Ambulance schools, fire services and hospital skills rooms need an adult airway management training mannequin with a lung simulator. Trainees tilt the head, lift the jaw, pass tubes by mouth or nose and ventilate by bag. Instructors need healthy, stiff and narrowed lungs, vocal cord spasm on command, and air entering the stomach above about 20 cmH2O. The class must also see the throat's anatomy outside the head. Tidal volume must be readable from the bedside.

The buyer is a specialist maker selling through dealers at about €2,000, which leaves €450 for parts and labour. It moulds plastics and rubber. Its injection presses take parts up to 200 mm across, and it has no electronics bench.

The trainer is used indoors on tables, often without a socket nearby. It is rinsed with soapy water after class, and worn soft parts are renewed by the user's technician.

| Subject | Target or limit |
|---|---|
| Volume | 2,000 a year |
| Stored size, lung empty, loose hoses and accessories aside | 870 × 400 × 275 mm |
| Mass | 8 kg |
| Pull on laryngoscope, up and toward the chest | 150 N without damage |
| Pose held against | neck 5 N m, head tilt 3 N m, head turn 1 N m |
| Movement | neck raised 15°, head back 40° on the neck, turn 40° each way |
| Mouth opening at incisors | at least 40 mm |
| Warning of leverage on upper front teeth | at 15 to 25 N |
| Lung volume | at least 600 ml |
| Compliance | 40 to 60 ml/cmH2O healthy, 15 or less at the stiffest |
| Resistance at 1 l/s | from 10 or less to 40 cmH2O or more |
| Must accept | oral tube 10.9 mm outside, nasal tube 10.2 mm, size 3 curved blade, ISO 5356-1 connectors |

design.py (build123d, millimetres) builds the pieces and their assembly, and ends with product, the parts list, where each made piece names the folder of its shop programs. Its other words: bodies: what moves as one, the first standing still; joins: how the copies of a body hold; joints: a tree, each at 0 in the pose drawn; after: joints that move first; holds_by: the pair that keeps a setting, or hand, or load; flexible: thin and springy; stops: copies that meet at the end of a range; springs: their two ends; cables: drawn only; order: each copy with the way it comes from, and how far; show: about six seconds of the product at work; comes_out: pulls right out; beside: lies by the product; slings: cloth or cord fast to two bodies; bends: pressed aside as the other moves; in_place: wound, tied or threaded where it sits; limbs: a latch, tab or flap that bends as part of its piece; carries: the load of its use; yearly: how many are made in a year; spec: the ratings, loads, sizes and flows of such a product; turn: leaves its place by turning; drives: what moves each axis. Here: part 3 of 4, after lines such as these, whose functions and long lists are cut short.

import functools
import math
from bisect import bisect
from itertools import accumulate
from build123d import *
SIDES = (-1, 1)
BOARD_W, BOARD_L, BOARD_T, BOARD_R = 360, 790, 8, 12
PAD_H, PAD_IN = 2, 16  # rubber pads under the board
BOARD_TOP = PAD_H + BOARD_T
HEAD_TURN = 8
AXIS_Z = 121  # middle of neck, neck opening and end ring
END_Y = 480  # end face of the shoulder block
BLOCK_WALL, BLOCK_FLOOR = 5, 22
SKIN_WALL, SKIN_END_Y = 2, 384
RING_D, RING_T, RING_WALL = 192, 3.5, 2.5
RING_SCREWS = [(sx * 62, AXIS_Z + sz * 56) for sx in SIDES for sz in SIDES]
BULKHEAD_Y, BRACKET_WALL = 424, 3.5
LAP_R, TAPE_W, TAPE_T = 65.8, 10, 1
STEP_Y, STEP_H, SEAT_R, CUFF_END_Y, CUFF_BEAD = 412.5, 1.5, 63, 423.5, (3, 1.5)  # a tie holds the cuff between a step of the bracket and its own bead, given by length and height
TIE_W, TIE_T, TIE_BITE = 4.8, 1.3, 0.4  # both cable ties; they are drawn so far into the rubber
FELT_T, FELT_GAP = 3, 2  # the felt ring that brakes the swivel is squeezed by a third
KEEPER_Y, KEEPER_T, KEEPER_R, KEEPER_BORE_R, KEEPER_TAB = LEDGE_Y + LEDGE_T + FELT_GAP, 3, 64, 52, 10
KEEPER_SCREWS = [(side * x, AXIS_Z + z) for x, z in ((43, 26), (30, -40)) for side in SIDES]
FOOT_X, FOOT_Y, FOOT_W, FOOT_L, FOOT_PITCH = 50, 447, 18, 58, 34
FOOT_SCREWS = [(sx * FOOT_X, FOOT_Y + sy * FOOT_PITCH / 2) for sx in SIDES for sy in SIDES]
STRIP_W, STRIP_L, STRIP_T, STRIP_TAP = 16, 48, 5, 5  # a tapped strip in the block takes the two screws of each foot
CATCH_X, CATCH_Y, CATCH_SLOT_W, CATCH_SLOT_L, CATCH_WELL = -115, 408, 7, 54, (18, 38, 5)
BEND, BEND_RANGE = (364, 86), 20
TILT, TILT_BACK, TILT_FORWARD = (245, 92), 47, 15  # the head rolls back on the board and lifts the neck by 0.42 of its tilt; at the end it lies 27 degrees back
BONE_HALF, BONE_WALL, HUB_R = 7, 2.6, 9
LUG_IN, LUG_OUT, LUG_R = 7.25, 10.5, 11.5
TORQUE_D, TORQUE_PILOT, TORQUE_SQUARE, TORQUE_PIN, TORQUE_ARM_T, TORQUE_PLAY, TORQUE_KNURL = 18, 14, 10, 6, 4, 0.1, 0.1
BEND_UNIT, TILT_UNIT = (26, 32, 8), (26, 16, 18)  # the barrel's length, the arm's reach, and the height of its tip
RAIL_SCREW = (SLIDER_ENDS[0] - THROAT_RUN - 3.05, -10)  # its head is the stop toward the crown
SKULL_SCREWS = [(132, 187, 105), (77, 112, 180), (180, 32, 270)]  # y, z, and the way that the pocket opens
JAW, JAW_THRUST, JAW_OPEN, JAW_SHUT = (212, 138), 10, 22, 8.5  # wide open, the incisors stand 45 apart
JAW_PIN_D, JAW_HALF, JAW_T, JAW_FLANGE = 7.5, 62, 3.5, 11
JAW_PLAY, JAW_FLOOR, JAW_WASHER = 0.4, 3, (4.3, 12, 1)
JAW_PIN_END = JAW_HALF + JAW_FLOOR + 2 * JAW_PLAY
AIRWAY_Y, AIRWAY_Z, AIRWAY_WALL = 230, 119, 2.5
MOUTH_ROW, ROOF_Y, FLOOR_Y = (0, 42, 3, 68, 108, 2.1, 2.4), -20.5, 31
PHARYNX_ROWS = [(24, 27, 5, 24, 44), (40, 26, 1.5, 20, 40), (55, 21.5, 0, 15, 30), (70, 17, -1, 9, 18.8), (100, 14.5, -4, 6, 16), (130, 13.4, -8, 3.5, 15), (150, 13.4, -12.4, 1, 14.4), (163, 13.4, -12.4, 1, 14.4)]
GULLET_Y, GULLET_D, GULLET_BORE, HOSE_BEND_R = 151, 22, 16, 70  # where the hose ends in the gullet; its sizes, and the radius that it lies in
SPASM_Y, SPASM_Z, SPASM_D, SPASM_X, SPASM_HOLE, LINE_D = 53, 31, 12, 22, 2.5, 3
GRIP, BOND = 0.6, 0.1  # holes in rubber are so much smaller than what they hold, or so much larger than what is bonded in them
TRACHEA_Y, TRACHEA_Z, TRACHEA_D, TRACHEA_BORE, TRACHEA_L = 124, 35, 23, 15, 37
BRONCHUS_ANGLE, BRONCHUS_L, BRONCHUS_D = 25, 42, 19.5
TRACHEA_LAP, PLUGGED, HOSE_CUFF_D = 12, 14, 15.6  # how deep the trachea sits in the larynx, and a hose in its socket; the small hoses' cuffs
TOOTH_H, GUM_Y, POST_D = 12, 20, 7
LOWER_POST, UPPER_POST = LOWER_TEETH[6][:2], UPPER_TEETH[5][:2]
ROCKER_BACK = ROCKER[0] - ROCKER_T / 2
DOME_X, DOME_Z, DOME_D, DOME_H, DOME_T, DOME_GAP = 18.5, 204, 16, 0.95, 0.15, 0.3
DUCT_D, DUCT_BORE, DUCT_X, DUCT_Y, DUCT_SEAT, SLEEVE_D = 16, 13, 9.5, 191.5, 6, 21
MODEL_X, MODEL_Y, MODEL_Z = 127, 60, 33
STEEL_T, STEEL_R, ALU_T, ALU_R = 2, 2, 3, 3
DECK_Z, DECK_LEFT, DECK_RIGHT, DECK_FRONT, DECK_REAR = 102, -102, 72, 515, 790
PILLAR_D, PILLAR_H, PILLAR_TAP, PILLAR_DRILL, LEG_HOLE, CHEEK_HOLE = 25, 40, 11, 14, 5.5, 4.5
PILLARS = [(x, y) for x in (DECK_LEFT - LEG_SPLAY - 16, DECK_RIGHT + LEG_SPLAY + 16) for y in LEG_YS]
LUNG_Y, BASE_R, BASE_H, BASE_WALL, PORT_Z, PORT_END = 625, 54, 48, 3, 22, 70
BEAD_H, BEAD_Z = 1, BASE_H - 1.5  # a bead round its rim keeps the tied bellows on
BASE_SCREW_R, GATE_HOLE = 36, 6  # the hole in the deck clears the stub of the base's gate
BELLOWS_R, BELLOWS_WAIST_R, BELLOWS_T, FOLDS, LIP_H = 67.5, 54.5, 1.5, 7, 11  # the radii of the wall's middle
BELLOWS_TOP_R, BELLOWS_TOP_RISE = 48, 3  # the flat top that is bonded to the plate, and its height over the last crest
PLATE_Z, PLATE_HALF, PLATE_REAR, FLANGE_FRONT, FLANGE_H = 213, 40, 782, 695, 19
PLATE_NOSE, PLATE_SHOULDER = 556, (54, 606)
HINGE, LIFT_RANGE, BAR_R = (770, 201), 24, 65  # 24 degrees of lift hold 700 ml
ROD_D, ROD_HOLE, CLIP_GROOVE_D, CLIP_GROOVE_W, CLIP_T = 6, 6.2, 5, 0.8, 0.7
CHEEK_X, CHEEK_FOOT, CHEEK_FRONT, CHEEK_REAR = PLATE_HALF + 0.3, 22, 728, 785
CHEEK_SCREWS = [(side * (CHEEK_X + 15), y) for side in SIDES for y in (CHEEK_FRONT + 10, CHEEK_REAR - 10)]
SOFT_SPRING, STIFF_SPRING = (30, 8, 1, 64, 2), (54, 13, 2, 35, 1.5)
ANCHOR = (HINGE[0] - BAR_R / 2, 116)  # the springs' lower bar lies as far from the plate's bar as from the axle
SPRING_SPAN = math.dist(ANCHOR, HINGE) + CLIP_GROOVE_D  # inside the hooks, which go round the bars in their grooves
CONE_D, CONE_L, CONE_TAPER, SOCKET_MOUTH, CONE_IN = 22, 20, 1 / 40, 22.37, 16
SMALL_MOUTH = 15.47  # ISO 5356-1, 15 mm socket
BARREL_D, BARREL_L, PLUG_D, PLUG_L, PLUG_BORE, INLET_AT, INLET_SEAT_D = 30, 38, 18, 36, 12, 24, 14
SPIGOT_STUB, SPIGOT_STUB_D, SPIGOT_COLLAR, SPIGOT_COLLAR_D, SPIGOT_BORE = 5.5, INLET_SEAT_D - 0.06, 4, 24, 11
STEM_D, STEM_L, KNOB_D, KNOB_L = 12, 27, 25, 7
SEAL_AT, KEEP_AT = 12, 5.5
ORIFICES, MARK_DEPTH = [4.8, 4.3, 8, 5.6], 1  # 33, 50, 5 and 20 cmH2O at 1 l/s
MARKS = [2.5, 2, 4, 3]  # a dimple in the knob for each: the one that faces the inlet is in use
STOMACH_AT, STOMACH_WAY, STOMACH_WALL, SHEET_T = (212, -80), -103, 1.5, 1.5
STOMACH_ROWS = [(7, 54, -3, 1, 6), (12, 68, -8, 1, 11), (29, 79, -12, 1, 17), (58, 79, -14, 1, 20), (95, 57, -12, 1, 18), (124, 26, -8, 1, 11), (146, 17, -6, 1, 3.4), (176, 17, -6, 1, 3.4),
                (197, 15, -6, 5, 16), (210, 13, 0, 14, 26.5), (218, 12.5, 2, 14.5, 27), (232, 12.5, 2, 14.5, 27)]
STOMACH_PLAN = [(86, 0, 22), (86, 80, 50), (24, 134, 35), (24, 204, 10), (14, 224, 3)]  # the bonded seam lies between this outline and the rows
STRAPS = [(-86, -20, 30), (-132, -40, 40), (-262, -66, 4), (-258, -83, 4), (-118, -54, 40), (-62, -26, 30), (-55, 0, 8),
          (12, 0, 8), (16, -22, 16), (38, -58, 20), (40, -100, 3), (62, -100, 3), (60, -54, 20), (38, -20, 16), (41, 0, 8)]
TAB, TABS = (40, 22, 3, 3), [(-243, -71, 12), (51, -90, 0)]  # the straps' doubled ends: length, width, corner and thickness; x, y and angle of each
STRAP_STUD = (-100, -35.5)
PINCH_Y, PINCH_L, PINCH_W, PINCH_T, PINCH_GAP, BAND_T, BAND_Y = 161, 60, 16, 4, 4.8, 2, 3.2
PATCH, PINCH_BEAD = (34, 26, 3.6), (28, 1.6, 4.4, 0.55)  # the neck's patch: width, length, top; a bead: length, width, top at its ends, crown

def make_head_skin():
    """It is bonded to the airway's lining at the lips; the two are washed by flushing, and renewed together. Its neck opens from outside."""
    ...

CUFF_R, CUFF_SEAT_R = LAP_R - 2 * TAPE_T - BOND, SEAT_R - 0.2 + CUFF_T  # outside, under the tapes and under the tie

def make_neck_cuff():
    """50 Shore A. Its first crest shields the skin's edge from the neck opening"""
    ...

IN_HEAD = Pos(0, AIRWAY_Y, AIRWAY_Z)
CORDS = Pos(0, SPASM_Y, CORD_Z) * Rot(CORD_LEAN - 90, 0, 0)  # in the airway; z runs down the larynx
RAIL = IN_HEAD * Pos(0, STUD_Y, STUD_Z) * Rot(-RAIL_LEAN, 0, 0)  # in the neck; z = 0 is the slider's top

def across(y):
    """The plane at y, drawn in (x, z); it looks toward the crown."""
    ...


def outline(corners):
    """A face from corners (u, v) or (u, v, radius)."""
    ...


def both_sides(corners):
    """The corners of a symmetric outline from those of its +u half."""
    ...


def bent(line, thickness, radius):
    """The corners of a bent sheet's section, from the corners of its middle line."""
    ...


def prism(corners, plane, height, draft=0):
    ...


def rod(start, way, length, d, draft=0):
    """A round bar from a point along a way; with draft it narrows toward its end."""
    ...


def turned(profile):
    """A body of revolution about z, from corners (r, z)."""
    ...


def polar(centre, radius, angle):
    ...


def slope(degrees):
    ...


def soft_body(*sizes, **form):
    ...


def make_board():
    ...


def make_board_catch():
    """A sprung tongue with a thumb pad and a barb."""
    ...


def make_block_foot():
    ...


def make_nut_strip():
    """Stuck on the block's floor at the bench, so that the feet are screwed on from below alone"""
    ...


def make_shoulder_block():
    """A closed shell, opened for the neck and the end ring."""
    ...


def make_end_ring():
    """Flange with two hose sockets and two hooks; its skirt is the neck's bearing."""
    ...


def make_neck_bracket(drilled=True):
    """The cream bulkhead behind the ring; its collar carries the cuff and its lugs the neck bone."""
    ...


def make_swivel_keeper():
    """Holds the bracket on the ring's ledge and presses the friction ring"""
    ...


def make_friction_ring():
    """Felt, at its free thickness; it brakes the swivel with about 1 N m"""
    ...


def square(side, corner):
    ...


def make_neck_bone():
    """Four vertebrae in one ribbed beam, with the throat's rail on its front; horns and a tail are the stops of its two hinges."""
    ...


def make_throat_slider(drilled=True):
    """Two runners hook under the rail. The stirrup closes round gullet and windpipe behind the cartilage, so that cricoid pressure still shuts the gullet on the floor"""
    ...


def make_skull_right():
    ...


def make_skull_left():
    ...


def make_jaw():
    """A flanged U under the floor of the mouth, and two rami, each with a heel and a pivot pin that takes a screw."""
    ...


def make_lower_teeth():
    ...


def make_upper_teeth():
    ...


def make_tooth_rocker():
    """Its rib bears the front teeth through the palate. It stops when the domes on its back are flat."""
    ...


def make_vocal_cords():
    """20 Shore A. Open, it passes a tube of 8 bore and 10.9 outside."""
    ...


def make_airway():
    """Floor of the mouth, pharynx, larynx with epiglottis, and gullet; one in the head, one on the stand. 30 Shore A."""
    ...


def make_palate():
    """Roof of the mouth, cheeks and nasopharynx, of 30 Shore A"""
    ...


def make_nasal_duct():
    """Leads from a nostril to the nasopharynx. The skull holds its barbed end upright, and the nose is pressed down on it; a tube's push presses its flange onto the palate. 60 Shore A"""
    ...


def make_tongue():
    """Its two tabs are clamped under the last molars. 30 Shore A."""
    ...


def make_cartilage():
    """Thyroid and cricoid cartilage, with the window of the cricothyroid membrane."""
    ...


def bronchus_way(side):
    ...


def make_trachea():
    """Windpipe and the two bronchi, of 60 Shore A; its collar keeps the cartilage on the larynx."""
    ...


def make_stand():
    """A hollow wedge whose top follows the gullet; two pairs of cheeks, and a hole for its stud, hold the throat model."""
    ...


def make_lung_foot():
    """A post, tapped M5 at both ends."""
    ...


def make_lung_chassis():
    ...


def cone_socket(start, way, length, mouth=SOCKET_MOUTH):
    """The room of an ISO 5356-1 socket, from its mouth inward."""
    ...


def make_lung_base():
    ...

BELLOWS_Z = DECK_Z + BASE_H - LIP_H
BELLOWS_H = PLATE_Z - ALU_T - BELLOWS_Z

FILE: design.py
def bellows_wall():
    """The corners of the bellows' section, outside from the top down and inside from the lip up."""
    lip = BASE_R - 0.5 + BELLOWS_T / 2
    first, last = LIP_H + 2, BELLOWS_H - BELLOWS_T / 2
    pitch = (last - BELLOWS_TOP_RISE - first) / (FOLDS - 0.5)
    bead = LIP_H - BASE_H + BEAD_Z - 1.2
    radii = [lip + BEAD_H, *[BELLOWS_R, BELLOWS_WAIST_R] * (FOLDS - 1), BELLOWS_R]
    flanks = [(r, first + k * pitch / 2) for k, pair in enumerate(zip(radii, radii[1:])) for r in pair]
    line = [(lip, 0), (lip, bead - BEAD_H), (lip + BEAD_H, bead), *flanks, (BELLOWS_R, last - BELLOWS_TOP_RISE), (BELLOWS_TOP_R, last), (0, last)]
    corners = bent(line, BELLOWS_T, 0.8)
    return corners[len(line):], corners[:len(line)]


def make_bellows():
    """60 Shore A. Its folds are U-shaped, and keep their spring to the plate's full lift."""
    outside, inside = bellows_wall()
    with BuildPart() as bellows:
        with BuildSketch(Plane.XZ):
            add(outline(inside + outside))
        revolve(axis=Axis.Z)
    return bellows.part


def plate_face(half):
    """The top plate from above, with its rear part so wide."""
    x, y = PLATE_SHOULDER
    neck = PLATE_HALF - ALU_T - ALU_R - 1
    with BuildSketch() as flat:
        with BuildLine():
            ThreePointArc((-x, y), (0, PLATE_NOSE), (x, y))
            side = [(x, y), (PLATE_HALF, FLANGE_FRONT - 3), (neck, FLANGE_FRONT - 3), (neck, FLANGE_FRONT), (half, FLANGE_FRONT), (half, PLATE_REAR)]
            Polyline(*both_sides(side))
        make_face()
    return flat.face()


def make_lung_plate():
    x, top = PLATE_HALF - ALU_T / 2, PLATE_Z - ALU_T / 2
    with BuildPart() as plate:
        add(prism(bent([(-x, PLATE_Z - FLANGE_H), (-x, top), (x, top), (x, PLATE_Z - FLANGE_H)], ALU_T, ALU_R), across(PLATE_REAR), PLATE_REAR - FLANGE_FRONT))
        extrude(plate_face(PLATE_HALF - ALU_T - ALU_R).moved(Pos(0, 0, PLATE_Z)), amount=ALU_T, dir=(0, 0, -1))
        add([rod((-50, y, HINGE[1]), (1, 0, 0), 100, ROD_HOLE) for y in (HINGE[0], HINGE[0] - BAR_R)], mode=Mode.SUBTRACT)
    return plate.part


def cheek_face(scale, low):
    """A cheek's upright in (y, z), down to the height low. The left one has the volume scale, whose slot stops the plate."""
    top = [(CHEEK_REAR, HINGE[1] + 12, 8), (712, 246, 8), (693, 226, 20), (688, 190, 6), (CHEEK_FRONT, 168, 15)] if scale else [(CHEEK_REAR, HINGE[1] + 9, 8), (HINGE[0] - 12, HINGE[1] + 9, 8), (CHEEK_FRONT, 130, 15)]
    with BuildSketch() as flat:
        add(outline([(CHEEK_FRONT, low), (CHEEK_REAR, low), *top]))
        with Locations(HINGE, ANCHOR):
            Circle(ROD_HOLE / 2, mode=Mode.SUBTRACT)
        if scale:
            with BuildLine(mode=Mode.PRIVATE) as travel:
                CenterArc(HINGE, BAR_R, 180 - LIFT_RANGE + 0.2, LIFT_RANGE - 0.4)
            SlotArc(travel.edge(), ROD_D + 0.5, mode=Mode.SUBTRACT)
    return flat.face()


def scale_ticks():
    """One for each 100 ml."""
    return [[polar(HINGE, BAR_R + r, 180 - LIFT_RANGE * k / 7) for r in (6, 9 if k % 5 else 11.5)] for k in range(8)]


def cheek(side):
    x, low, bend_top = side * (CHEEK_X + STEEL_T / 2), DECK_Z + STEEL_T / 2, DECK_Z + 10
    with BuildPart() as post:
        add(prism(bent([(side * (CHEEK_X + CHEEK_FOOT), low), (x, low), (x, bend_top)], STEEL_T, STEEL_R), across(CHEEK_REAR), CHEEK_REAR - CHEEK_FRONT))
        extrude(Plane.YZ.offset(side * CHEEK_X) * cheek_face(side < 0, bend_top), amount=STEEL_T, dir=(side, 0, 0))
        add([rod((*screw_at, DECK_Z), (0, 0, 1), STEEL_T, CHEEK_HOLE) for screw_at in CHEEK_SCREWS if screw_at[0] * side > 0], mode=Mode.SUBTRACT)
        if side < 0:
            with BuildSketch(Plane.YZ.offset(-CHEEK_X - STEEL_T)):
                for a, b in scale_ticks():
                    SlotCenterPoint(((a[0] + b[0]) / 2, (a[1] + b[1]) / 2), b, 0.3)
            extrude(amount=0.3, mode=Mode.SUBTRACT)
    return post.part


def make_scale_cheek():
    return cheek(-1)


def make_plain_cheek():
    return cheek(1)


# Half length, and grooves as (distance of the inner wall from the middle, width, diameter)
HOOK_GROOVES = [(x - 1.25, 2.5, CLIP_GROOVE_D) for x, *_ in (SOFT_SPRING, STIFF_SPRING)]
AXLE = (STIFF_SPRING[0] + 14, [(CHEEK_X + STEEL_T + 0.4, CLIP_GROOVE_W, CLIP_GROOVE_D), *HOOK_GROOVES])
SPRING_BAR = (AXLE[0], [(PLATE_HALF - ALU_T - 0.4 - CLIP_GROOVE_W, CLIP_GROOVE_W, CLIP_GROOVE_D), *HOOK_GROOVES])


def grooved_rod(half, grooves):
    r = ROD_D / 2
    with BuildPart() as bar:
        Cylinder(r, 2 * half)
        chamfer(bar.edges().filter_by(GeomType.CIRCLE), 0.5)
        for at, width, d in grooves:
            add([turned([(d / 2, side * at), (r + 1, side * at), (r + 1, side * (at + width)), (d / 2, side * (at + width))]) for side in SIDES], mode=Mode.SUBTRACT)
    return bar.part


def make_lung_axle():
    """One is the plate's axle, and one the springs' anchor."""
    return grooved_rod(*AXLE)


def make_spring_bar():
    return grooved_rod(*SPRING_BAR)


def spring_length(sizes):
    """As fitted, between the middles of the two hooks' wires."""
    return round(SPRING_SPAN + sizes[2], 1)


def tension_spring(sizes):
    _, outside, wire, *_ = sizes
    return ring(outside - 2 * wire, outside, spring_length(sizes))


def make_soft_spring():
    return tension_spring(SOFT_SPRING)


def make_stiff_spring():
    return tension_spring(STIFF_SPRING)


def cone(at):
    """Corners of an ISO 5356-1 22 mm cone whose root is at z = at."""
    return [((CONE_D + CONE_L * CONE_TAPER) / 2, at), ((CONE_D + 0.6 * CONE_TAPER) / 2, at + CONE_L - 0.6), (CONE_D / 2 - 0.6, at + CONE_L)]


def make_selector_body():
    """z runs from the open end toward the lung."""
    r, end = BARREL_D / 2, BARREL_L + CONE_L
    with BuildPart() as body:
        add(turned([(PLUG_D / 2 + 0.6, 0), (r - 0.6, 0), (r, 0.6), (r, BARREL_L), *cone(BARREL_L), (PLUG_BORE / 2, end), (PLUG_BORE / 2, PLUG_L + 0.2), (PLUG_D / 2, PLUG_L + 0.2), (PLUG_D / 2, 1.5)]))
        add(rod((0, 0, INLET_AT), (0, 1, 0), r + 1, INLET_SEAT_D), mode=Mode.SUBTRACT)
        add(rod((0, 0, KEEP_AT), (0, -1, 0), r + 1, 3), mode=Mode.SUBTRACT)  # M3
    return body.part


PLUG_R = PLUG_D / 2 - 0.03
PLUG_GROOVES = [(KEEP_AT - 1.6, 3.15, PLUG_D - 3.6), (SEAL_AT - 1.3, 2.65, PLUG_D - 3.3)]  # for the set screw and the O-ring


def make_selector_plug():
    """A hollow plug with four orifices; the knob turns one of them to the inlet."""
    knob = -STEM_L - KNOB_L
    with BuildPart() as plug:
        add(turned([(0, knob), (KNOB_D / 2 - 0.8, knob), (KNOB_D / 2, knob + 0.8), (KNOB_D / 2, -STEM_L), (STEM_D / 2, -STEM_L), (STEM_D / 2, 0), (PLUG_R, 0), (PLUG_R, PLUG_L - 0.6), (PLUG_R - 0.6, PLUG_L),
                    (PLUG_BORE / 2, PLUG_L), (PLUG_BORE / 2, INLET_AT - 6), (0, INLET_AT - 6 - PLUG_BORE / 2 / slope(59))]))
        add([turned([(d / 2, at), (PLUG_D, at), (PLUG_D, at + width), (d / 2, at + width)]) for at, width, d in PLUG_GROOVES], mode=Mode.SUBTRACT)
        add([rod((0, 0, INLET_AT), (*polar((0, 0), 1, 90 + 90 * k), 0), PLUG_D, d) for k, d in enumerate(ORIFICES)], mode=Mode.SUBTRACT)
        for k, d in enumerate(MARKS):
            dimple = turned([(0, -MARK_DEPTH - d / 2 / slope(59)), (d / 2, -MARK_DEPTH), (d / 2, 1), (0, 1)])
            add(dimple.moved(Rot(0, 0, 90 + 90 * k) * Pos(KNOB_D / 2, 0, -STEM_L - KNOB_L / 2) * Rot(0, 90, 0)), mode=Mode.SUBTRACT)
    return plug.part


def make_inlet_spigot():
    seat, collar = SPIGOT_STUB_D / 2, SPIGOT_COLLAR_D / 2
    with BuildPart() as spigot:
        add(turned([(SPIGOT_BORE / 2, -SPIGOT_STUB), (seat - 0.4, -SPIGOT_STUB), (seat, 0.4 - SPIGOT_STUB), (seat, 0), (collar, 0), (collar, SPIGOT_COLLAR), *cone(SPIGOT_COLLAR), (SPIGOT_BORE / 2, SPIGOT_COLLAR + CONE_L)]))
    return spigot.part


# ---------------------------------------------------------------- stomach
def stomach_room(past):
    rows = [(y, half - 1, *rest) for y, half, *rest in STOMACH_ROWS]
    rows[-3:] = STOMACH_ROWS[-3:]
    return soft_body(rows, STOMACH_WALL, (2, past), full=2, count=30)


@functools.cache
def stomach_outside():
    with BuildPart() as bag:
        add(soft_body(STOMACH_ROWS, full=2, count=30))
        split(bisect_by=Plane.XY.offset(SHEET_T), keep=Keep.TOP)
        add(prism(both_sides(STOMACH_PLAN), Plane.XY.offset(SHEET_T), STOMACH_WALL))
        (patch_w, patch_l, patch_top), (bead_l, bead_w, bead_top, crown) = PATCH, PINCH_BEAD
        add(prism(both_sides([(patch_w / 2, PINCH_Y + side * patch_l / 2, 2) for side in SIDES]), Plane.XY.offset(SHEET_T), patch_top - SHEET_T))
        with BuildSketch(*[across(PINCH_Y + side * BAND_Y) for side in SIDES]):
            with BuildLine():
                ThreePointArc((-bead_l / 2, bead_top), (0, bead_top + crown), (bead_l / 2, bead_top))
                Polyline((bead_l / 2, bead_top), (bead_l / 2 + 1, patch_top - 0.2), (-bead_l / 2 - 1, patch_top - 0.2), (-bead_l / 2, bead_top))
            make_face()
        extrude(amount=bead_w / 2, both=True)
    return bag.part


def make_stomach():
    with BuildPart() as bag:
        add(stomach_outside())
        add(stomach_room(1), mode=Mode.SUBTRACT)
    return bag.part


def stomach_back_outline():
    return both_sides(STOMACH_PLAN)[:-1] + STRAPS


def make_stomach_back():
    """The bag's flat back and its two straps."""
    return prism(stomach_back_outline(), Plane.XY, SHEET_T)


def strap_tab_outline():
    length, width, corner, _ = TAB
    return both_sides([(length / 2, side * width / 2, corner) for side in SIDES])


def make_strap_tab():
    return prism(strap_tab_outline(), Plane.XY, TAB[3])


def make_stomach_spigot():
    """Its stub is bonded in the bag's neck, and its collar is the grip for unplugging."""
    r, stub = STOMACH_ROWS[-1][1] - STOMACH_WALL - BOND / 2, STOMACH_ROWS[-2][0] - STOMACH_ROWS[-1][0]
    with BuildPart() as spigot:
        add(turned([(8.8, stub), (r - 0.15, stub), (r, 0), (15, 0), (14.9, 2.5, 0.8), *cone(2.5), (9.4, 2.5 + CONE_L)]))
    return spigot.part


def make_pinch_bar():
    """Two of these, drawn together by elastic rings, shut a filled stomach and come off for ventilation."""
    with BuildPart() as bar:
        with BuildSketch():
            RectangleRounded(PINCH_L, PINCH_W, 2)
            with GridLocations(PINCH_L, 2 * BAND_Y, 2, 2):
                SlotOverall(6, 3, mode=Mode.SUBTRACT)
        extrude(amount=PINCH_T)
    return bar.part


def make_pinch_band():
    """Drawn stretched."""
    inside = PINCH_L - 5.4
    with BuildPart() as band:
        with BuildSketch(Plane.XZ):
            RectangleRounded(inside + 2 * BAND_T, PINCH_GAP + 2 * (PINCH_T + BAND_T), 2.4)
            RectangleRounded(inside, PINCH_GAP + 2 * PINCH_T - 0.2, 0.6, mode=Mode.SUBTRACT)
        extrude(amount=BAND_T / 2, both=True)
    return band.part


# ---------------------------------------------------------------- bought parts
def ring(bore, outside, height):
    with BuildPart() as tube:
        with BuildSketch():
            Circle(outside / 2)
            Circle(bore / 2, mode=Mode.SUBTRACT)
        extrude(amount=height)
    return tube.part


def screw(d, length, head_d, head_h, point=0.0):
    """Pan head with a cross recess; with a point it cuts its own thread."""
    tip = [(0.35, -length), (d / 2, point - length)] if point else [(d / 2 - 0.4, -length), (d / 2, 0.5 - length)]
    with BuildPart() as part:
        add(turned([(0, -length), *tip, (d / 2, 0), (head_d / 2, 0), (head_d / 2, head_h, head_h / 2), (0, head_h)]))
        with Locations((0, 0, head_h)):
            Box(d, 0.8, head_h, mode=Mode.SUBTRACT)
            Box(0.8, d, head_h, mode=Mode.SUBTRACT)
    return part.part


def socket_screw(profile, key, top):
    with BuildPart() as part:
        add(turned(profile))
        with BuildSketch(Plane.XY.offset(top)):
            RegularPolygon(key / 2, 6, major_radius=False)
        extrude(amount=-0.6 * key, mode=Mode.SUBTRACT)
    return part.part


def countersunk(d, length):
    return socket_screw([(0, -length), (d / 2 - 0.4, -length), (d / 2, 0.4 - length), (d / 2, -0.62 * d), (1.12 * d, 0), (0, 0)], 0.6 * d, 0)


def lock_nut(d, flats, height, top):
    with BuildPart() as nut:
        with BuildSketch():
            RegularPolygon(flats / 2, 6, major_radius=False)
        extrude(amount=height)
        Cylinder(0.47 * flats, top, align=(Align.CENTER, Align.CENTER, Align.MIN))
        Hole(d / 2)
    return nut.part


def make_clip():
    with BuildPart() as clip:
        add(ring(CLIP_GROOVE_D, 11, CLIP_T))
        with Locations((0, -4, 0)):
            Box(4.1, 8, 3, mode=Mode.SUBTRACT)
    return clip.part


def torque_housing(sizes):
    """A one-way torque hinge's barrel, with its knurled pilot and its arm; x is the axis, and the arm points along y."""
    (length, reach, tip_h), r, shoulder = sizes, TORQUE_D / 2, LUG_OUT + 0.1
    end, pilot = shoulder + length, (TORQUE_PILOT + TORQUE_KNURL) / 2
    arm = [(0, r - 0.1), (reach, r - 0.1, 1), (reach, r - tip_h + 0.1, 1), (reach - 9, r - tip_h + 0.1), (2, 0.5 - r), (0, 0.5 - r)]
    with BuildPart() as housing:
        add(turned([(0, LUG_IN + 0.3), (pilot - 0.3, LUG_IN + 0.3), (pilot, LUG_IN + 0.6), (pilot, shoulder), (r, shoulder), (r, end - 1), (r - 1, end), (0, end)]).moved(Rot(0, 90, 0)))
        add(prism(arm, Plane.YZ.offset(shoulder + 0.5), TORQUE_ARM_T))
        add(rod((0, 0, 0), (1, 0, 0), shoulder + 12, TORQUE_SQUARE + TORQUE_PLAY), mode=Mode.SUBTRACT)
    return housing.part


TORQUE_CLIP = LUG_OUT + 0.3

def make_torque_shaft():
    """Its square carries the neck bone, and its pin is clipped behind the far lug."""
    r, root, groove, end = TORQUE_PIN / 2, CLIP_GROOVE_D / 2, -TORQUE_CLIP, -TORQUE_CLIP - 3
    with BuildPart() as shaft:
        add(turned([(0, end), (r - 0.5, end), (r, end + 0.5), (r, groove - CLIP_GROOVE_W), (root, groove - CLIP_GROOVE_W), (root, groove), (r, groove), (r, 0), (0, 0)]).moved(Rot(0, 90, 0)))
        add(rod((0, 0, 0), (1, 0, 0), LUG_OUT + 12, TORQUE_SQUARE))
        extrude(Plane.YZ * outline(square(TORQUE_SQUARE, 1.5)), amount=BONE_HALF, both=True)
        chamfer(shaft.faces().filter_by(Axis.X).sort_by_distance((-BONE_HALF, 4, 0))[0].outer_wire().edges(), 0.5)
    return shaft.part


def make_strap_stud():
    with BuildPart() as stud:
        add(turned([(0, 0), (6.5, 0), (6.5, 1), (2, 1), (2, 6), (3.2, 6), (3.2, 7.5, 1), (0, 7.5)]))
    return stud.part


def make_snap_dome():
    r = DOME_D / 2
    with BuildPart() as dome:
        with BuildSketch(Plane.XZ):
            with BuildLine():
                TangentArc((0, DOME_H), (r - 0.2, DOME_T), tangent=(1, 0))
                Polyline((r - 0.2, DOME_T), (r + 0.8, DOME_T), (r + 0.8, 0), (r - 0.2, 0))
                TangentArc((0, DOME_H - DOME_T), (r - 0.2, 0), tangent=(1, 0))
                Line((0, DOME_H - DOME_T), (0, DOME_H))
            make_face()
        revolve(axis=Axis.Z)
    return dome.part


def cable_tie(r, head_h):
    """Drawn tight round rubber of the radius r, with its tail cut off."""
    r -= TIE_BITE
    with BuildPart() as tie:
        add(ring(2 * r, 2 * (r + TIE_T), TIE_W))
        add(prism(both_sides([(4, r + 1), (4, r + head_h, 1)]), Plane.XY.offset(-0.6), TIE_W + 1.2))
    return tie.part


def make_neck_tie():
    """Its low head passes the block's neck opening"""
    return cable_tie(CUFF_SEAT_R, 4)


def make_bellows_tie():
    return cable_tie(BASE_R - 0.5 + BELLOWS_T, 6)


def route(corners, radius):
    """Straights from corner to corner in space, joined by arcs."""
    edges, last = [], Vector(corners[0])
    for before, here, after in zip(*(map(Vector, corners[k:]) for k in range(3))):
        a, b = (before - here).normalized(), (after - here).normalized()
        reach = radius / math.tan(math.acos(a.dot(b)) / 2)
        edges += [Edge.make_line(last, here + a * reach), Edge.make_tangent_arc(here + a * reach, -a, here + b * reach)]
        last = here + b * reach
    return Wire([*edges, Edge.make_line(last, corners[-1])])


def hose(corners, radius, cuffs, bore, ribs=None):
    """A hose along straights and arcs, with straight cuffs (length, diameter) at its ends; ribs is (pitch, diameter) of a corrugation."""
    length, d = cuffs
    path = route(corners, radius)
    between = path.length - 2 * length
    count = 2 * round(between / (ribs[0] if ribs else 12))
    stations, across_way = [], Plane(origin=path @ 0, z_dir=path % 0).x_dir
    for k, at in enumerate([0, *((length + between * k / count) / path.length for k in range(count + 1)), 1]):
        way = path % at
        across_way = (across_way - way * across_way.dot(way)).normalized()
        stations.append((Plane(origin=path @ at, x_dir=across_way, z_dir=way), ribs[1] if ribs and k % 2 == 0 and 0 < k <= count else d))
    outside = [Wire.make_circle(size / 2, plane) for plane, size in stations]
    inside = [Wire.make_circle(bore / 2, plane) for plane, _ in (stations[0], *stations[1:-1:2], stations[-1])]
    ends = [Face(outside[k], [inside[k]]) for k in (0, -1)]
    return Solid(Shell([*Shell.make_loft(outside, True).faces(), *Shell.make_loft(inside, True).faces(), *ends]))


Y_PIECE, Y_LIMB_X, Y_LIMB_L, Y_STEM_L = (0, 518, 152), 25, 26, 42


def make_y_piece():
    """Two 15 mm sockets and a 22 mm cone, ISO 5356-1."""
    with BuildPart() as wye:
        add(rod((Y_LIMB_X + 12, 0, 0), (-1, 0, 0), Y_LIMB_X + 12 + Y_STEM_L, 24))
        add(turned([(0, 0), *cone(0), (0, CONE_L)]).moved(Pos(-Y_STEM_L, 0, 0) * Rot(0, -90, 0)))
        add([rod((side * Y_LIMB_X, 0, 0), (0, -1, 0), Y_LIMB_L, 19) for side in SIDES])
        add(rod((Y_LIMB_X + 10, 0, 0), (-1, 0, 0), 120, 18), mode=Mode.SUBTRACT)
        add([cone_socket((side * Y_LIMB_X, -Y_LIMB_L, 0), (0, 1, 0), Y_LIMB_L, SMALL_MOUTH) for side in SIDES], mode=Mode.SUBTRACT)
    return wye.part


VALVE_AT, VALVE_D, VALVE_L, VALVE_TAIL = (253, 362), 48, 34, 20


def make_stomach_valve():
    """It opens toward the stomach at 20 cmH2O; a flap in its disc lets air and vomit back freely. z runs from the cap toward the barbed tail."""
    r, tail, end = VALVE_D / 2, GULLET_BORE / 2, VALVE_L + VALVE_TAIL
    with BuildPart() as valve:
        add(turned([(0, 0), (r - 1, 0, 5), (r - 1, 12), (r, 12), (r, 18), (r - 1, 18), (r - 1, VALVE_L, 8), (tail + 0.2, VALVE_L), (tail + 0.2, end - 6), (tail + 0.9, end - 6), (tail, end), (0, end)]))
        add(rod((0, 10, 14), (-1, 0, 0), 56, 26))
        add(turned([(0, 2), (r - 3, 2, 3), (r - 3, VALVE_L - 2, 6), (tail - 1.5, VALVE_L - 2), (tail - 1.5, end), (0, end)]), mode=Mode.SUBTRACT)
        add(cone_socket((-56, 10, 14), (1, 0, 0), 56), mode=Mode.SUBTRACT)  # takes the stomach's spigot
    return valve.part


def make_valve_cap():
    with BuildPart() as cap:
        add(turned([(0, -15), (14, -15, 2), (14, -7), (11, -7), (11, 0), (0, 0)]))
    return cap.part


SYRINGE_AT, SYRINGE_D, SYRINGE_L, SYRINGE_STROKE = (-246, 352), 21, 82, 70


def make_syringe_barrel():
    """z runs from the 6% Luer cone toward the finger flange."""
    r = SYRINGE_D / 2
    with BuildPart() as barrel:
        add(turned([(1, -12), (2, -12), (2.3, -3), (r, -1), (r, SYRINGE_L), (r - 1, SYRINGE_L), (r - 1, 0), (1, 0)]))
        with BuildSketch(Plane.XY.offset(SYRINGE_L - 2)):
            SlotOverall(36, SYRINGE_D + 1)
            Circle(r - 1, mode=Mode.SUBTRACT)
        extrude(amount=2)
    return barrel.part


def make_luer_hub():
    """ISO 80369-7 socket at the end of the air line; z runs as on the barrel."""
    with BuildPart() as hub:
        add(turned([(LINE_D / 2, -24), (2.6, -24), (3.4, -16), (3.4, -6), (4, -6), (4, -4.5), (2.23, -4.5), (1.95, -13), (LINE_D / 2, -13)]))
    return hub.part


def make_syringe_plunger():
    r = SYRINGE_D / 2 - 1.05
    with BuildPart() as plunger:
        add(turned([(0, 0), (r, 0), (r, 8), (0, 8)]))
        with BuildSketch(Plane.XY.offset(8)):
            Rectangle(2 * r - 1, 1.4)
            Rectangle(1.4, 2 * r - 1)
        extrude(amount=SYRINGE_L + 4)
        add(rod((0, 0, SYRINGE_L + 12), (0, 0, 1), 1.6, SYRINGE_D - 1))
    return plunger.part


CLAMP_AT, CLAMP_L = (-214, 484), 44
LINE_Z, LINE_BED = 4, 2.3
ROLLER_D, ROLLER_AT, ROLLER_RUN, ROLLER_FALL = 13, (35, 12.2), 15, 9.6  # its slot falls by so many degrees: at the end 0.9 is left for the line's two walls of 0.5


def make_line_clamp():
    with BuildPart() as clamp:
        add(prism([(0, 0), (CLAMP_L, 0), (CLAMP_L, 18, 3), (4, 14), (4, 19), (0, 19)], across(6), 12))
        add(rod((0, 0, LINE_Z), (1, 0, 0), CLAMP_L, LINE_D + 0.3), mode=Mode.SUBTRACT)
        add(prism([(12, LINE_BED), (CLAMP_L - 2, LINE_BED), (CLAMP_L - 2, 22), (12, 22)], across(3.5), 7), mode=Mode.SUBTRACT)
        with BuildSketch(Plane.XZ):
            SlotCenterPoint(polar(ROLLER_AT, -ROLLER_RUN / 2, ROLLER_FALL), ROLLER_AT, 2.5)
        extrude(amount=7, both=True, mode=Mode.SUBTRACT)
    return clamp.part


def make_clamp_roller():
    with BuildPart() as roller:
        Cylinder(ROLLER_D / 2, 6.6)
        with PolarLocations(ROLLER_D / 2 + 0.2, 16):
            Cylinder(0.6, 7, mode=Mode.SUBTRACT)
        Cylinder(1.2, 11)
    return roller.part


def make_line_tee():
    with BuildPart() as tee:
        add([rod((-9, 0, 0), (1, 0, 0), 18, 5), rod((0, 0, 0), (0, 1, 0), 9, 5)])
        add([rod((-9, 0, 0), (1, 0, 0), 18, LINE_D), rod((0, 0, 0), (0, 1, 0), 9, LINE_D)], mode=Mode.SUBTRACT)
    return tee.part


ELBOW_OUT, ELBOW_L = 2.7, 9


def make_line_elbow():
    """Its barb sits in a boss of the larynx, and the line is cemented into its socket"""
    r = SPASM_HOLE / 2
    with BuildPart() as elbow:
        add(turned([(0, -7), (r, -7), (r + 0.7, -4), (r + 0.2, -4), (r + 0.2, 0), (2.7, 0), (2.7, 2 * ELBOW_OUT), (0, 2 * ELBOW_OUT)]))
        add(rod((0, 0, ELBOW_OUT), (0, 1, 0), ELBOW_L, 5))
        add([rod((0, 0, ELBOW_OUT), (0, 0, -1), 10, 1.5), rod((0, -1, ELBOW_OUT), (0, 1, 0), ELBOW_L + 1, LINE_D)], mode=Mode.SUBTRACT)
    return elbow.part


# ---------------------------------------------------------------- places
def facing(point, way, x=None):
    """A place whose z looks along a way."""
    return Plane(origin=point, x_dir=x, z_dir=way).location


def spot(place, *point):
    return [round(v, 3) for v in (place * Pos(*point)).position]


def heading(place, *way):
    return [round(b - a, 4) for a, b in zip(place.position, (place * Pos(*way)).position)]


WORLD = Location()
NECK = Pos(0, 0, AXIS_Z) * Rot(0, HEAD_TURN, 0) * Pos(0, 0, -AXIS_Z)
AIRWAYS = [NECK * IN_HEAD, Pos(MODEL_X, MODEL_Y, MODEL_Z)]
TRACHEAS = [airway * facing((0, TRACHEA_Y, TRACHEA_Z), (0, 0, 1), (1, 0, 0)) for airway in AIRWAYS]
SELECTOR = facing((-PORT_END + CONE_IN - CONE_L - BARREL_L, LUNG_Y, DECK_Z + PORT_Z), (1, 0, 0), (0, 0, -1))
SPIGOT = SELECTOR * facing((0, BARREL_D / 2, INLET_AT), (0, 1, 0))
VALVE = facing((*VALVE_AT, VALVE_D / 2), (0, 1, 0), (1, 0, 0))
SYRINGE = facing((*SYRINGE_AT, (SYRINGE_D + 1) / 2), (0, -1, 0), (1, 0, 0))
CLAMP = Pos(*CLAMP_AT, 0) * Rot(0, -math.degrees(math.atan(BOARD_TOP / (-BOARD_W / 2 - CLAMP_AT[0]))), 0)
TEE = Pos(-125, 488, BOARD_TOP + 2.5)
STRAP_END = min(corner[1] for corner in STRAPS)  # the stomach lies on this strap's end and on its pinch bars
STOMACH = Pos(*STOMACH_AT, 0) * Rot(0, 0, STOMACH_WAY) * Pos(0, STRAP_END, 0) * Rot(math.degrees((PINCH_T + BAND_T) / (PINCH_Y - 4 - STRAP_END)), 0, 0) * Pos(0, -STRAP_END, 0)
BAR_Y = HINGE[0] - BAR_R
PIVOTS = [NECK * Pos(0, *BEND), NECK * Pos(0, *TILT) * Rot(180, 0, 0)]
ELBOWS = [AIRWAYS[0] * facing((side * SPASM_X, SPASM_Y, SPASM_Z), (side, 0, 0), (0, 0, -side)) for side in SIDES]
SPRINGS = {name: [facing((side * x, *ANCHOR), (0, y - ANCHOR[0], HINGE[1] - ANCHOR[1]), (1, 0, 0)) * Pos(0, 0, -(CLIP_GROOVE_D + wire) / 2) * Rot(0, 0, 90) for side in SIDES]
           for name, (x, _, wire, *_), y in (("Soft", SOFT_SPRING, BAR_Y), ("Stiff", STIFF_SPRING, HINGE[0]))}
PADS = [(side * (BOARD_W / 2 - PAD_IN), y) for side in SIDES for y in (PAD_IN, BOARD_L / 2, BOARD_L - PAD_IN)]
CUFF_BORE = 21.4  # the lung hose's cuffs are stretched over ISO 5356-1 22 mm cones


def make_bronchial_hose(side):
    start, knee = (spot(TRACHEAS[0], *(Vector(0, TRACHEA_L, 0) + bronchus_way(side) * (BRONCHUS_L + out))) for out in (-PLUGGED, 18))
    x, mouth, z = Y_PIECE[0] + side * Y_LIMB_X, Y_PIECE[1] - Y_LIMB_L, Y_PIECE[2]
    return hose([start, knee, (x, mouth - 12, z), (x, mouth + PLUGGED, z)], 45, (PLUGGED + 2, HOSE_CUFF_D), 12.5, (5, 18))


def make_lung_hose():
    """Corrugated, it stays round in bends of half this radius."""
    (x, y, z), start = Y_PIECE, spot(SPIGOT, 0, 0, SPIGOT_COLLAR + 1)
    corners = [start, (start[0], 765, start[2]), (start[0], 765, 212), (start[0], 700, 212), (start[0], 620, 178), (-150, 592, 174), (-150, y, z), (x - Y_STEM_L - 1, y, z)]
    return hose(corners, 42, (CONE_L + 2, 25), CUFF_BORE, (8, 27))


def make_gullet_hose():
    """Its thick wall stays round down to a radius of 55."""
    start, end, y = spot(AIRWAYS[0], 0, GULLET_Y, PHARYNX_ROWS[-1][3]), spot(VALVE, 0, 0, VALVE_L + 2), 500
    return hose([start, (start[0], y, start[2]), (end[0], y, end[2]), end], HOSE_BEND_R, (VALVE_TAIL, GULLET_D), GULLET_BORE)


if __name__ == "__main__":
    airway, tongue, cartilage, trachea, lower_teeth = make_airway(), make_tongue(), make_cartilage(), make_trachea(), make_lower_teeth()
    foot, duct, clip, pillar, pinch_bar, pinch_band = make_block_foot(), make_nasal_duct(), make_clip(), make_lung_foot(), make_pinch_bar(), make_pinch_band()
    soft_spring, stiff_spring, axle, snap_dome = make_soft_spring(), make_stiff_spring(), make_lung_axle(), make_snap_dome()
    cords, elbow, strap_tab = make_vocal_cords(), make_line_elbow(), make_strap_tab()
    tapping_screw = screw(3.5, 13, 6.6, 2.9, 2.8)
    ring_screw, foot_screw, pillar_screw, leg_screw, cheek_screw = countersunk(4, 8), countersunk(5, 35), countersunk(5, 16), screw(5, 12, 9.5, 3.7), screw(4, 12, 8, 3.1)
    torque_shaft, pin_washer, cheek_nut, teeth_washer = make_torque_shaft(), ring(*JAW_WASHER), lock_nut(4, 7, 3.2, 5), ring(4.3, 9, 0.8)
    hook_tape, loop_tape = (ring(2 * r, 2 * (r + TAPE_T), TAPE_W) for r in (CUFF_R + BOND / 2, CUFF_R + BOND / 2 + TAPE_T))
    ring_insert, nut_strip = turned([(2, -5), (2.5, -5), (2.5, 0), (2, 0)]), make_nut_strip()
    pad = turned([(0, -PAD_H), (8.4, -PAD_H), (10, 0), (0, 0)])
    assembly = Compound(children=[
        Location() * make_board(),  # Board-1
        *[Pos(x, y, PAD_H) * pad for x, y in PADS],  # Board pad
        Pos(CATCH_X, CATCH_Y, BOARD_TOP) * make_board_catch(),  # Board catch-1
        *[Pos(side * FOOT_X, FOOT_Y, BOARD_TOP) * foot for side in SIDES],  # Block foot
        Location() * make_shoulder_block(),  # Shoulder block-1
        *[Pos(side * FOOT_X, FOOT_Y, BLOCK_FLOOR + BLOCK_WALL) * nut_strip for side in SIDES],  # Nut strip
        *[facing((x, y, PAD_H + 0.1), (0, 0, -1)) * foot_screw for x, y in FOOT_SCREWS],  # Foot screw
        *[facing((x, END_Y, z), (0, 1, 0)) * ring_insert for x, z in RING_SCREWS],  # Ring insert
        Location() * make_end_ring(),  # End ring-1
        *[facing((x, END_Y + RING_T - 0.12, z), (0, 1, 0)) * ring_screw for x, z in RING_SCREWS],  # Ring screw
        NECK * make_neck_bracket(),  # Neck bracket-1
        facing((0, KEEPER_Y - (FELT_GAP + FELT_T) / 2, AXIS_Z), (0, 1, 0)) * make_friction_ring(),  # Friction ring-1
        NECK * facing((0, KEEPER_Y + KEEPER_T, AXIS_Z), (0, -1, 0), (1, 0, 0)) * make_swivel_keeper(),  # Swivel keeper-1
        *[NECK * facing((x, KEEPER_Y + KEEPER_T, z), (0, 1, 0)) * tapping_screw for x, z in KEEPER_SCREWS],  # Keeper screw
        NECK * make_neck_bone(),  # Neck bone-1
        PIVOTS[0] * torque_housing(BEND_UNIT),  # Neck hinge-1
        PIVOTS[0] * torque_shaft,  # Neck hinge shaft-1
        PIVOTS[1] * torque_housing(TILT_UNIT),  # Head hinge-1
        PIVOTS[1] * torque_shaft,  # Head hinge shaft-1
        *[NECK * facing((-TORQUE_CLIP - 0.05, *pivot), (-1, 0, 0), (0, 0, way)) * clip for pivot, way in ((BEND, -1), (TILT, 1))],  # Pivot clip
        NECK * RAIL * make_throat_slider(),  # Throat slider-1
        NECK * RAIL * facing((BONE_HALF, *RAIL_SCREW), (1, 0, 0)) * tapping_screw,  # Rail screw-1
        NECK * make_skull_left(),  # Skull left-1
        NECK * make_skull_right(),  # Skull right-1
        *[NECK * facing((4, y, z), (1, 0, 0)) * tapping_screw for y, z, _ in SKULL_SCREWS],  # Skull screw
        NECK * make_head_skin(),  # Head skin-1
        NECK * make_neck_cuff(),  # Neck cuff-1
        facing((0, SKIN_END_Y - TAPE_W, AXIS_Z), (0, 1, 0)) * hook_tape,  # Hook tape-1
        facing((0, SKIN_END_Y - TAPE_W, AXIS_Z), (0, 1, 0)) * loop_tape,  # Loop tape-1
        facing((0, CUFF_END_Y - CUFF_BEAD[0] - 0.6, AXIS_Z), (0, -1, 0), (-1, 0, 0)) * make_neck_tie(),  # Neck tie-1
        NECK * make_jaw(),  # Jaw-1
        *[NECK * facing((side * JAW_PIN_END, *JAW), (side, 0, 0)) * pin_washer for side in SIDES],  # Pin washer
        *[NECK * facing((side * (JAW_PIN_END + JAW_WASHER[2]), *JAW), (side, 0, 0)) * tapping_screw for side in SIDES],  # Pin screw
        *[place * airway for place in AIRWAYS],  # Airway
        *[place * CORDS * cords for place in AIRWAYS],  # Vocal cords
        *[place * elbow for place in ELBOWS],  # Line elbow
        *[place * tongue for place in AIRWAYS],  # Tongue
        *[place * cartilage for place in AIRWAYS],  # Cartilage
        *[place * trachea for place in TRACHEAS],  # Trachea
        *[place * across(GUM_Y).location * lower_teeth for place in AIRWAYS],  # Lower teeth
        *[AIRWAYS[0] * facing((side * LOWER_POST[0], FLOOR_Y + JAW_T, LOWER_POST[1]), (0, 1, 0)) * tapping_screw for side in SIDES],  # Jaw screw
        AIRWAYS[0] * make_palate(),  # Palate-1
        *[NECK * Pos(side * DUCT_X, 0, 0) * duct for side in SIDES],  # Nasal duct
        AIRWAYS[0] * facing((0, ROOF_Y + AIRWAY_WALL, 0), (0, 1, 0), (-1, 0, 0)) * make_upper_teeth(),  # Upper teeth-1
        NECK * make_tooth_rocker(),  # Tooth rocker-1
        *[NECK * facing((side * UPPER_POST[0], ROCKER_BACK, AIRWAY_Z + UPPER_POST[1]), (0, -1, 0)) * tapping_screw for side in SIDES],  # Rocker screw
        *[NECK * facing((side * DOME_X, ROCKER_BACK, DOME_Z), (0, -1, 0)) * snap_dome for side in SIDES],  # Snap dome
        AIRWAYS[1] * make_stand(),  # Stand-1
        *[AIRWAYS[1] * facing((side * LOWER_POST[0], FLOOR_Y, LOWER_POST[1]), (0, 1, 0)) * teeth_washer for side in SIDES],  # Teeth washer
        *[AIRWAYS[1] * facing((side * LOWER_POST[0], FLOOR_Y + 0.8, LOWER_POST[1]), (0, 1, 0)) * tapping_screw for side in SIDES],  # Teeth screw
        *[Pos(x, y, BOARD_TOP) * pillar for x, y in PILLARS],  # Lung foot
        *[facing((x, y, PAD_H + 0.1), (0, 0, -1)) * pillar_screw for x, y in PILLARS],  # Lung foot screw
        Location() * make_lung_chassis(),  # Lung chassis-1
        *[Pos(x, y, BOARD_TOP + PILLAR_H + ALU_T) * leg_screw for x, y in PILLARS],  # Leg screw
        Pos(0, LUNG_Y, DECK_Z) * make_lung_base(),  # Lung base-1
        *[facing((*polar((0, LUNG_Y), BASE_SCREW_R, 120 * k), DECK_Z - ALU_T), (0, 0, -1)) * tapping_screw for k in range(3)],  # Base screw
        Pos(0, LUNG_Y, BELLOWS_Z) * make_bellows(),  # Bellows-1
        Pos(0, LUNG_Y, BELLOWS_Z + 1.4) * make_bellows_tie(),  # Bellows tie-1
        Location() * make_lung_plate(),  # Lung plate-1
        Location() * make_scale_cheek(),  # Scale cheek-1
        Location() * make_plain_cheek(),  # Plain cheek-1
        *[Pos(x, y, DECK_Z + STEEL_T) * cheek_screw for x, y in CHEEK_SCREWS],  # Cheek screw
        *[facing((x, y, DECK_Z - ALU_T), (0, 0, -1)) * cheek_nut for x, y in CHEEK_SCREWS],  # Cheek nut
        *[facing((0, *at), (1, 0, 0)) * axle for at in (HINGE, ANCHOR)],  # Lung axle
        facing((0, BAR_Y, HINGE[1]), (1, 0, 0)) * make_spring_bar(),  # Spring bar-1
        *[facing((side * (grooves[0][0] + 0.05), *at), (side, 0, 0), (0, 0, -side)) * clip for (_, grooves), at in ((AXLE, HINGE), (SPRING_BAR, (BAR_Y, HINGE[1])), (AXLE, ANCHOR)) for side in SIDES],  # Clip
        *[place * soft_spring for place in SPRINGS["Soft"]],  # Soft spring
        *[place * stiff_spring for place in SPRINGS["Stiff"]],  # Stiff spring
        SELECTOR * make_selector_body(),  # Selector body-1
        SELECTOR * make_selector_plug(),  # Selector plug-1
        SELECTOR * Pos(0, 0, SEAL_AT) * Torus(8, 1),  # Selector seal-1
        SELECTOR * facing((0, -PLUG_GROOVES[0][2] / 2 - 6.1, KEEP_AT), (0, -1, 0)) * socket_screw([(0, -6), (1.15, -6), (1.5, -5.6), (1.5, 0), (0, 0)], 1.5, 0),  # Selector screw-1
        SPIGOT * make_inlet_spigot(),  # Inlet spigot-1
        Pos(*Y_PIECE) * make_y_piece(),  # Y piece-1
        Location() * make_bronchial_hose(-1),  # Left bronchial hose-1
        Location() * make_bronchial_hose(1),  # Right bronchial hose-1
        Location() * make_lung_hose(),  # Lung hose-1
        Location() * make_gullet_hose(),  # Gullet hose-1
        VALVE * make_stomach_valve(),  # Stomach valve-1
        VALVE * make_valve_cap(),  # Valve cap-1
        STOMACH * make_stomach_back(),  # Stomach back-1
        *[STOMACH * Pos(x, y, SHEET_T) * Rot(0, 0, way) * strap_tab for x, y, way in TABS],  # Strap tab
        STOMACH * Pos(*STRAP_STUD, SHEET_T) * make_strap_stud(),  # Strap stud-1
        STOMACH * make_stomach(),  # Stomach-1
        STOMACH * facing((0, STOMACH_ROWS[-1][0], STOMACH_ROWS[-1][3]), (0, 1, 0)) * make_stomach_spigot(),  # Stomach spigot-1
        *[STOMACH * Pos(0, PINCH_Y, z) * pinch_bar for z in (-PINCH_T, PINCH_GAP)],  # Pinch bar
        *[STOMACH * Pos(0, PINCH_Y + side * BAND_Y, PINCH_GAP / 2) * pinch_band for side in SIDES],  # Pinch band
        SYRINGE * make_syringe_barrel(),  # Syringe barrel-1
        SYRINGE * make_syringe_plunger(),  # Syringe plunger-1
        SYRINGE * make_luer_hub(),  # Luer hub-1
        CLAMP * make_line_clamp(),  # Line clamp-1
        CLAMP * facing((ROLLER_AT[0], 0, ROLLER_AT[1]), (0, 1, 0)) * make_clamp_roller(),  # Clamp roller-1
        TEE * make_line_tee(),  # Line tee-1
    ])


def copies(name, *numbers):
    return [f"{name}-{k}" for k in numbers]


def made(folder, material, finish, **more):
    return {"folder": folder, "material": material, "finish": finish, **more}


def clear_hose(name, d):
    return {"bought": name, "material": "silicone", "finish": "clear", "tube": d}


def air_line(points):
    return {"d": LINE_D, "finish": "clear", "through": [[body, spot(place, *point), heading(place, *way)] for body, place, point, way in points]}


def cord_line(side):
    """Through the bulkhead, beside the gullet, and into the elbow on the larynx; its bow is the slack for the throat's slide."""
    elbow = ELBOWS[side > 0]
    return [("swivel", NECK, (side * 22, BULKHEAD_Y, 127), CROWN), ("neck", NECK, (side * 46, 362, 128), CROWN), ("throat", elbow, (0, ELBOW_L + 8, ELBOW_OUT), CROWN), ("throat", elbow, (0, 3, ELBOW_OUT), CROWN)]


def step(names, way, travel):
    return {"put": names if isinstance(names, list) else [names], "from": list(way), "travel": travel}


def throat_steps(k, *slider):
    """Airway, cords, tongue, cartilage, trachea and lower teeth go together alike in the head and on the stand."""
    return [{"put": [f"Airway-{k}"]}, step(f"Vocal cords-{k}", heading(AIRWAYS[k - 1] * CORDS, 0, 0, -1), 70), step(f"Tongue-{k}", CROWN, 40), step(f"Lower teeth-{k}", CROWN, 40),
            step(f"Cartilage-{k}", CHEST, 100), *slider, step(f"Trachea-{k}", CHEST, 60)]


def pivot_steps(name, k):
    return [step([f"{name} hinge-1", f"{name} hinge shaft-1"], RIGHT, 30), step(f"Pivot clip-{k}", CHEST if k == 2 else CROWN, 12)]


ALONG_RAIL = heading(NECK * RAIL, 0, -1, 0)
RIGHT, LEFT, FRONT = heading(NECK, 1, 0, 0), heading(NECK, -1, 0, 0), heading(NECK, 0, 0, 1)
UP, DOWN, CHEST, CROWN = (0, 0, 1), (0, 0, -1), (0, 1, 0), (0, -1, 0)
FLESH, SKIN, RED, IVORY, CREAM, ORANGE = "#d9a578 plastic", "#bf9058 rubber", "#a8423c rubber", "#efe8cc plastic", "#dcd8c0 plastic", "#c8693c rubber"

product = {
    "name": "Airway management training mannequin with lung simulator",
    "yearly": 2000,
    "pieces": {
        "Board": made("board", "ABS", CREAM),
        "Board catch": made("board_catch", "ABS", "#ecebe0 plastic"),
        "Block foot": made("block_foot", "ABS", "white plastic"),
        "Nut strip": made("nut_strip", "mild steel S235", "zinc steel",
                          threads=[{"male": False, "d": STRIP_TAP, "pitch": 0.8, "from": [0, side * FOOT_PITCH / 2, STRIP_T], "to": [0, side * FOOT_PITCH / 2, 0]} for side in SIDES]),
        "Shoulder block": made("shoulder_block", "PVC", FLESH),
        "End ring": made("end_ring", "ABS", FLESH),
        "Neck bracket": made("neck_bracket", "ABS", CREAM),
        "Swivel keeper": made("swivel_keeper", "acetal (POM)", CREAM),
        "Friction ring": made("friction_ring", "felt", "white felt"),
        "Neck bone": made("neck_bone", "PA6-GF30", CREAM),
        "Throat slider": made("throat_slider", "acetal (POM)", "white plastic"),
        "Skull left": made("skull_left", "ABS", CREAM),
        "Skull right": made("skull_right", "ABS", CREAM),
        "Head skin": made("head_skin", "silicone", SKIN),
        "Neck cuff": made("neck_cuff", "silicone", SKIN),
        "Jaw": made("jaw", "PA6-GF30", CREAM),
        "Airway": made("airway", "silicone", RED),
        "Vocal cords": made("vocal_cords", "silicone", RED),
        "Tongue": made("tongue", "silicone", "#96403f rubber"),
        "Palate": made("palate", "silicone", RED),
        "Nasal duct": made("nasal_duct", "silicone", RED),
        "Cartilage": made("cartilage", "ABS", "#e2c494 plastic"),
        "Trachea": made("trachea", "silicone", "#a8484e rubber"),
        "Lower teeth": made("lower_teeth", "ABS", IVORY),
        "Upper teeth": made("upper_teeth", "ABS", IVORY),
        "Tooth rocker": made("tooth_rocker", "PA6-GF30", "white plastic"),
        "Stand": made("stand", "ABS", "#e6e6da plastic"),
        "Lung foot": made("lung_foot", "aluminium 6061-T6", "black anodised aluminium",
                          threads=[{"male": False, "d": 5, "pitch": 0.8, "from": [0, 0, a], "to": [0, 0, b]} for a, b in ((0, PILLAR_TAP), (PILLAR_H, PILLAR_H - PILLAR_TAP))]),
        "Lung chassis": made("lung_chassis", "aluminium 5052-H32", "black paint"),
        "Lung base": made("lung_base", "ABS", "black plastic"),
        "Bellows": made("bellows", "rubber CR", "black rubber"),
        "Lung plate": made("lung_plate", "aluminium 5052-H32", "#8c8f8c paint"),
        "Scale cheek": made("scale_cheek", "stainless steel 304", "stainless steel"),
        "Plain cheek": made("plain_cheek", "stainless steel 304", "stainless steel"),
        "Lung axle": made("lung_axle", "stainless steel 303", "stainless steel"),
        "Spring bar": made("spring_bar", "stainless steel 303", "stainless steel"),
        "Soft spring": made("soft_spring", "stainless steel 304", "stainless steel"),
        "Stiff spring": made("stiff_spring", "stainless steel 304", "stainless steel"),
        "Selector body": made("selector_body", "brass C360", "chrome", threads=[{"male": False, "d": 3, "pitch": 0.5, "from": [0, -BARREL_D / 2, KEEP_AT], "to": [0, -PLUG_D / 2, KEEP_AT]}]),
        "Selector plug": made("selector_plug", "brass C360", "chrome"),
        "Inlet spigot": made("inlet_spigot", "brass C360", "chrome"),
        "Stomach": made("stomach", "rubber NR", ORANGE),
        "Stomach back": made("stomach_back", "rubber NR", ORANGE),
        "Strap tab": made("strap_tab", "rubber NR", ORANGE),
        "Stomach spigot": made("stomach_spigot", "PC", "clear"),
        "Pinch bar": made("pinch_bar", "acetal (POM)", "white plastic"),
        "Snap dome": {"bought": "snap dome 16 mm, 12 N, self-adhesive", "material": "stainless spring steel 301", "finish": "stainless steel", "flexible": True},
        **{name: {"bought": "one-way torque hinge 8 N m, 0.6 N m back, 10 mm square shaft", "material": "stainless steel 304", "finish": "stainless steel"} for name in ("Neck hinge", "Neck hinge shaft")},
        **{name: {"bought": "one-way torque hinge 6 N m, 0.6 N m back, 10 mm square shaft", "material": "stainless steel 304", "finish": "stainless steel"} for name in ("Head hinge", "Head hinge shaft")},
        **{name: {"bought": "hook-and-loop tape 10 x 405", "material": "fabric", "finish": "white fabric"} for name in ("Hook tape", "Loop tape")},
        "Pin washer": {"bought": "large washer ISO 7093 M4", "material": "stainless steel 304", "finish": "stainless steel"},
        "Strap stud": {"bought": "button stud 4 mm, flat base", "material": "PVC", "finish": "#e8c8a8 plastic"},
        "Neck tie": {"bought": "low-profile cable tie 4.8 x 500", "material": "PA6", "finish": "white plastic"},
        "Bellows tie": {"bought": "cable tie 4.8 x 500", "material": "PA6", "finish": "black plastic"},
        "Pinch band": {"bought": "elastic ring 26 x 2.5, 60 Shore A", "material": "silicone", "finish": "blue rubber"},
        "Left bronchial hose": clear_hose("corrugated breathing hose 15 mm, 95 long", 15),
        "Right bronchial hose": clear_hose("corrugated breathing hose 15 mm, 95 long", 15),
        "Lung hose": clear_hose("corrugated breathing hose 22 mm, 550 long", 24),
        "Gullet hose": clear_hose("silicone hose 16 x 22, 430 long", GULLET_D),
        "Y piece": {"bought": "breathing Y piece 15F 15F 22M", "material": "PC", "finish": "clear"},
        "Stomach valve": {"bought": "two-way threshold valve 20 cmH2O, free return, 16 mm tail, 22F", "material": "PC", "finish": "clear"},
        "Valve cap": {"bought": "two-way threshold valve 20 cmH2O, free return, 16 mm tail, 22F", "material": "PP", "finish": "#64202f plastic"},
        "Syringe barrel": {"bought": "syringe 20 ml, Luer", "material": "PP", "finish": "clear"},
        "Syringe plunger": {"bought": "syringe 20 ml, Luer", "material": "PP", "finish": "white plastic"},
        "Luer hub": {"bought": "Luer socket for 3 mm line", "material": "PP", "finish": "#3a3a40 plastic"},
        "Line clamp": {"bought": "roller clamp for 3 mm line", "material": "ABS", "finish": "#2a4fb0 plastic"},
        "Clamp roller": {"bought": "roller clamp for 3 mm line", "material": "ABS", "finish": "#a02830 plastic"},
        "Line tee": {"bought": "tee for 3 mm line", "material": "PP", "finish": "clear"},
        "Line elbow": {"bought": "barbed elbow for 3 mm line", "material": "PC", "finish": "clear"},
        "Board pad": {"bought": "FOOT 20x2"},
        "Selector seal": {"bought": "ORING 14x2"},

        "Ring insert": {"bought": "INSERT M4x5"},
        "Foot screw": {"bought": "ISO10642 M5x35"},  # set with thread lock
        "Lung foot screw": {"bought": "ISO10642 M5x16"},
        "Ring screw": {"bought": "ISO10642 M4x8"},
        "Leg screw": {"bought": "ISO7045 M5x12"},
        "Cheek screw": {"bought": "ISO7045 M4x12"},
        "Cheek nut": {"bought": "ISO10511 M4"},
        "Pivot clip": {"bought": "DIN6799 5"},
        "Teeth washer": {"bought": "ISO7089 M4"},
        "Selector screw": {"bought": "ISO4026 M3x6"},  # set with thread lock, just clear of the groove's floor
        "Clip": {"bought": "DIN6799 5"},
        **{f"{name} screw": {"bought": "TAPPING 3.5x13"} for name in ("Keeper", "Rail", "Skull", "Pin", "Jaw", "Rocker", "Teeth", "Base")},
    },
    # The skin, airway, palate, bellows and hoses belong to no one link: each is listed with one of the links that it spans
    "bodies": {
        "frame": ["Board-1"],
        "swivel": ["Neck bracket-1", "Swivel keeper-1", *copies("Keeper screw", 1, 2, 3, 4), "Neck hinge-1", "Neck cuff-1", "Neck tie-1", "Hook tape-1", "Loop tape-1"],
        "neck": ["Neck bone-1", "Neck hinge shaft-1", "Head hinge shaft-1", *copies("Pivot clip", 1, 2), "Rail screw-1", "Head skin-1"],
        "throat": ["Throat slider-1", "Airway-1", "Vocal cords-1", *copies("Line elbow", 1, 2), "Cartilage-1", "Trachea-1"],
        "head": ["Skull left-1", "Skull right-1", *copies("Skull screw", 1, 2, 3), "Palate-1", *copies("Nasal duct", 1, 2), "Head hinge-1"],
        "jaw": ["Jaw-1", "Tongue-1", "Lower teeth-1", *copies("Jaw screw", 1, 2), *copies("Pin washer", 1, 2), *copies("Pin screw", 1, 2)],
        "upper teeth": ["Tooth rocker-1", "Upper teeth-1", *copies("Rocker screw", 1, 2), *copies("Snap dome", 1, 2)],
        "lung plate": ["Lung plate-1", "Spring bar-1", *copies("Clip", 3, 4)],
        "selector": ["Selector plug-1", "Selector seal-1"],
        "plunger": ["Syringe plunger-1"],
        "roller": ["Clamp roller-1"],
    },
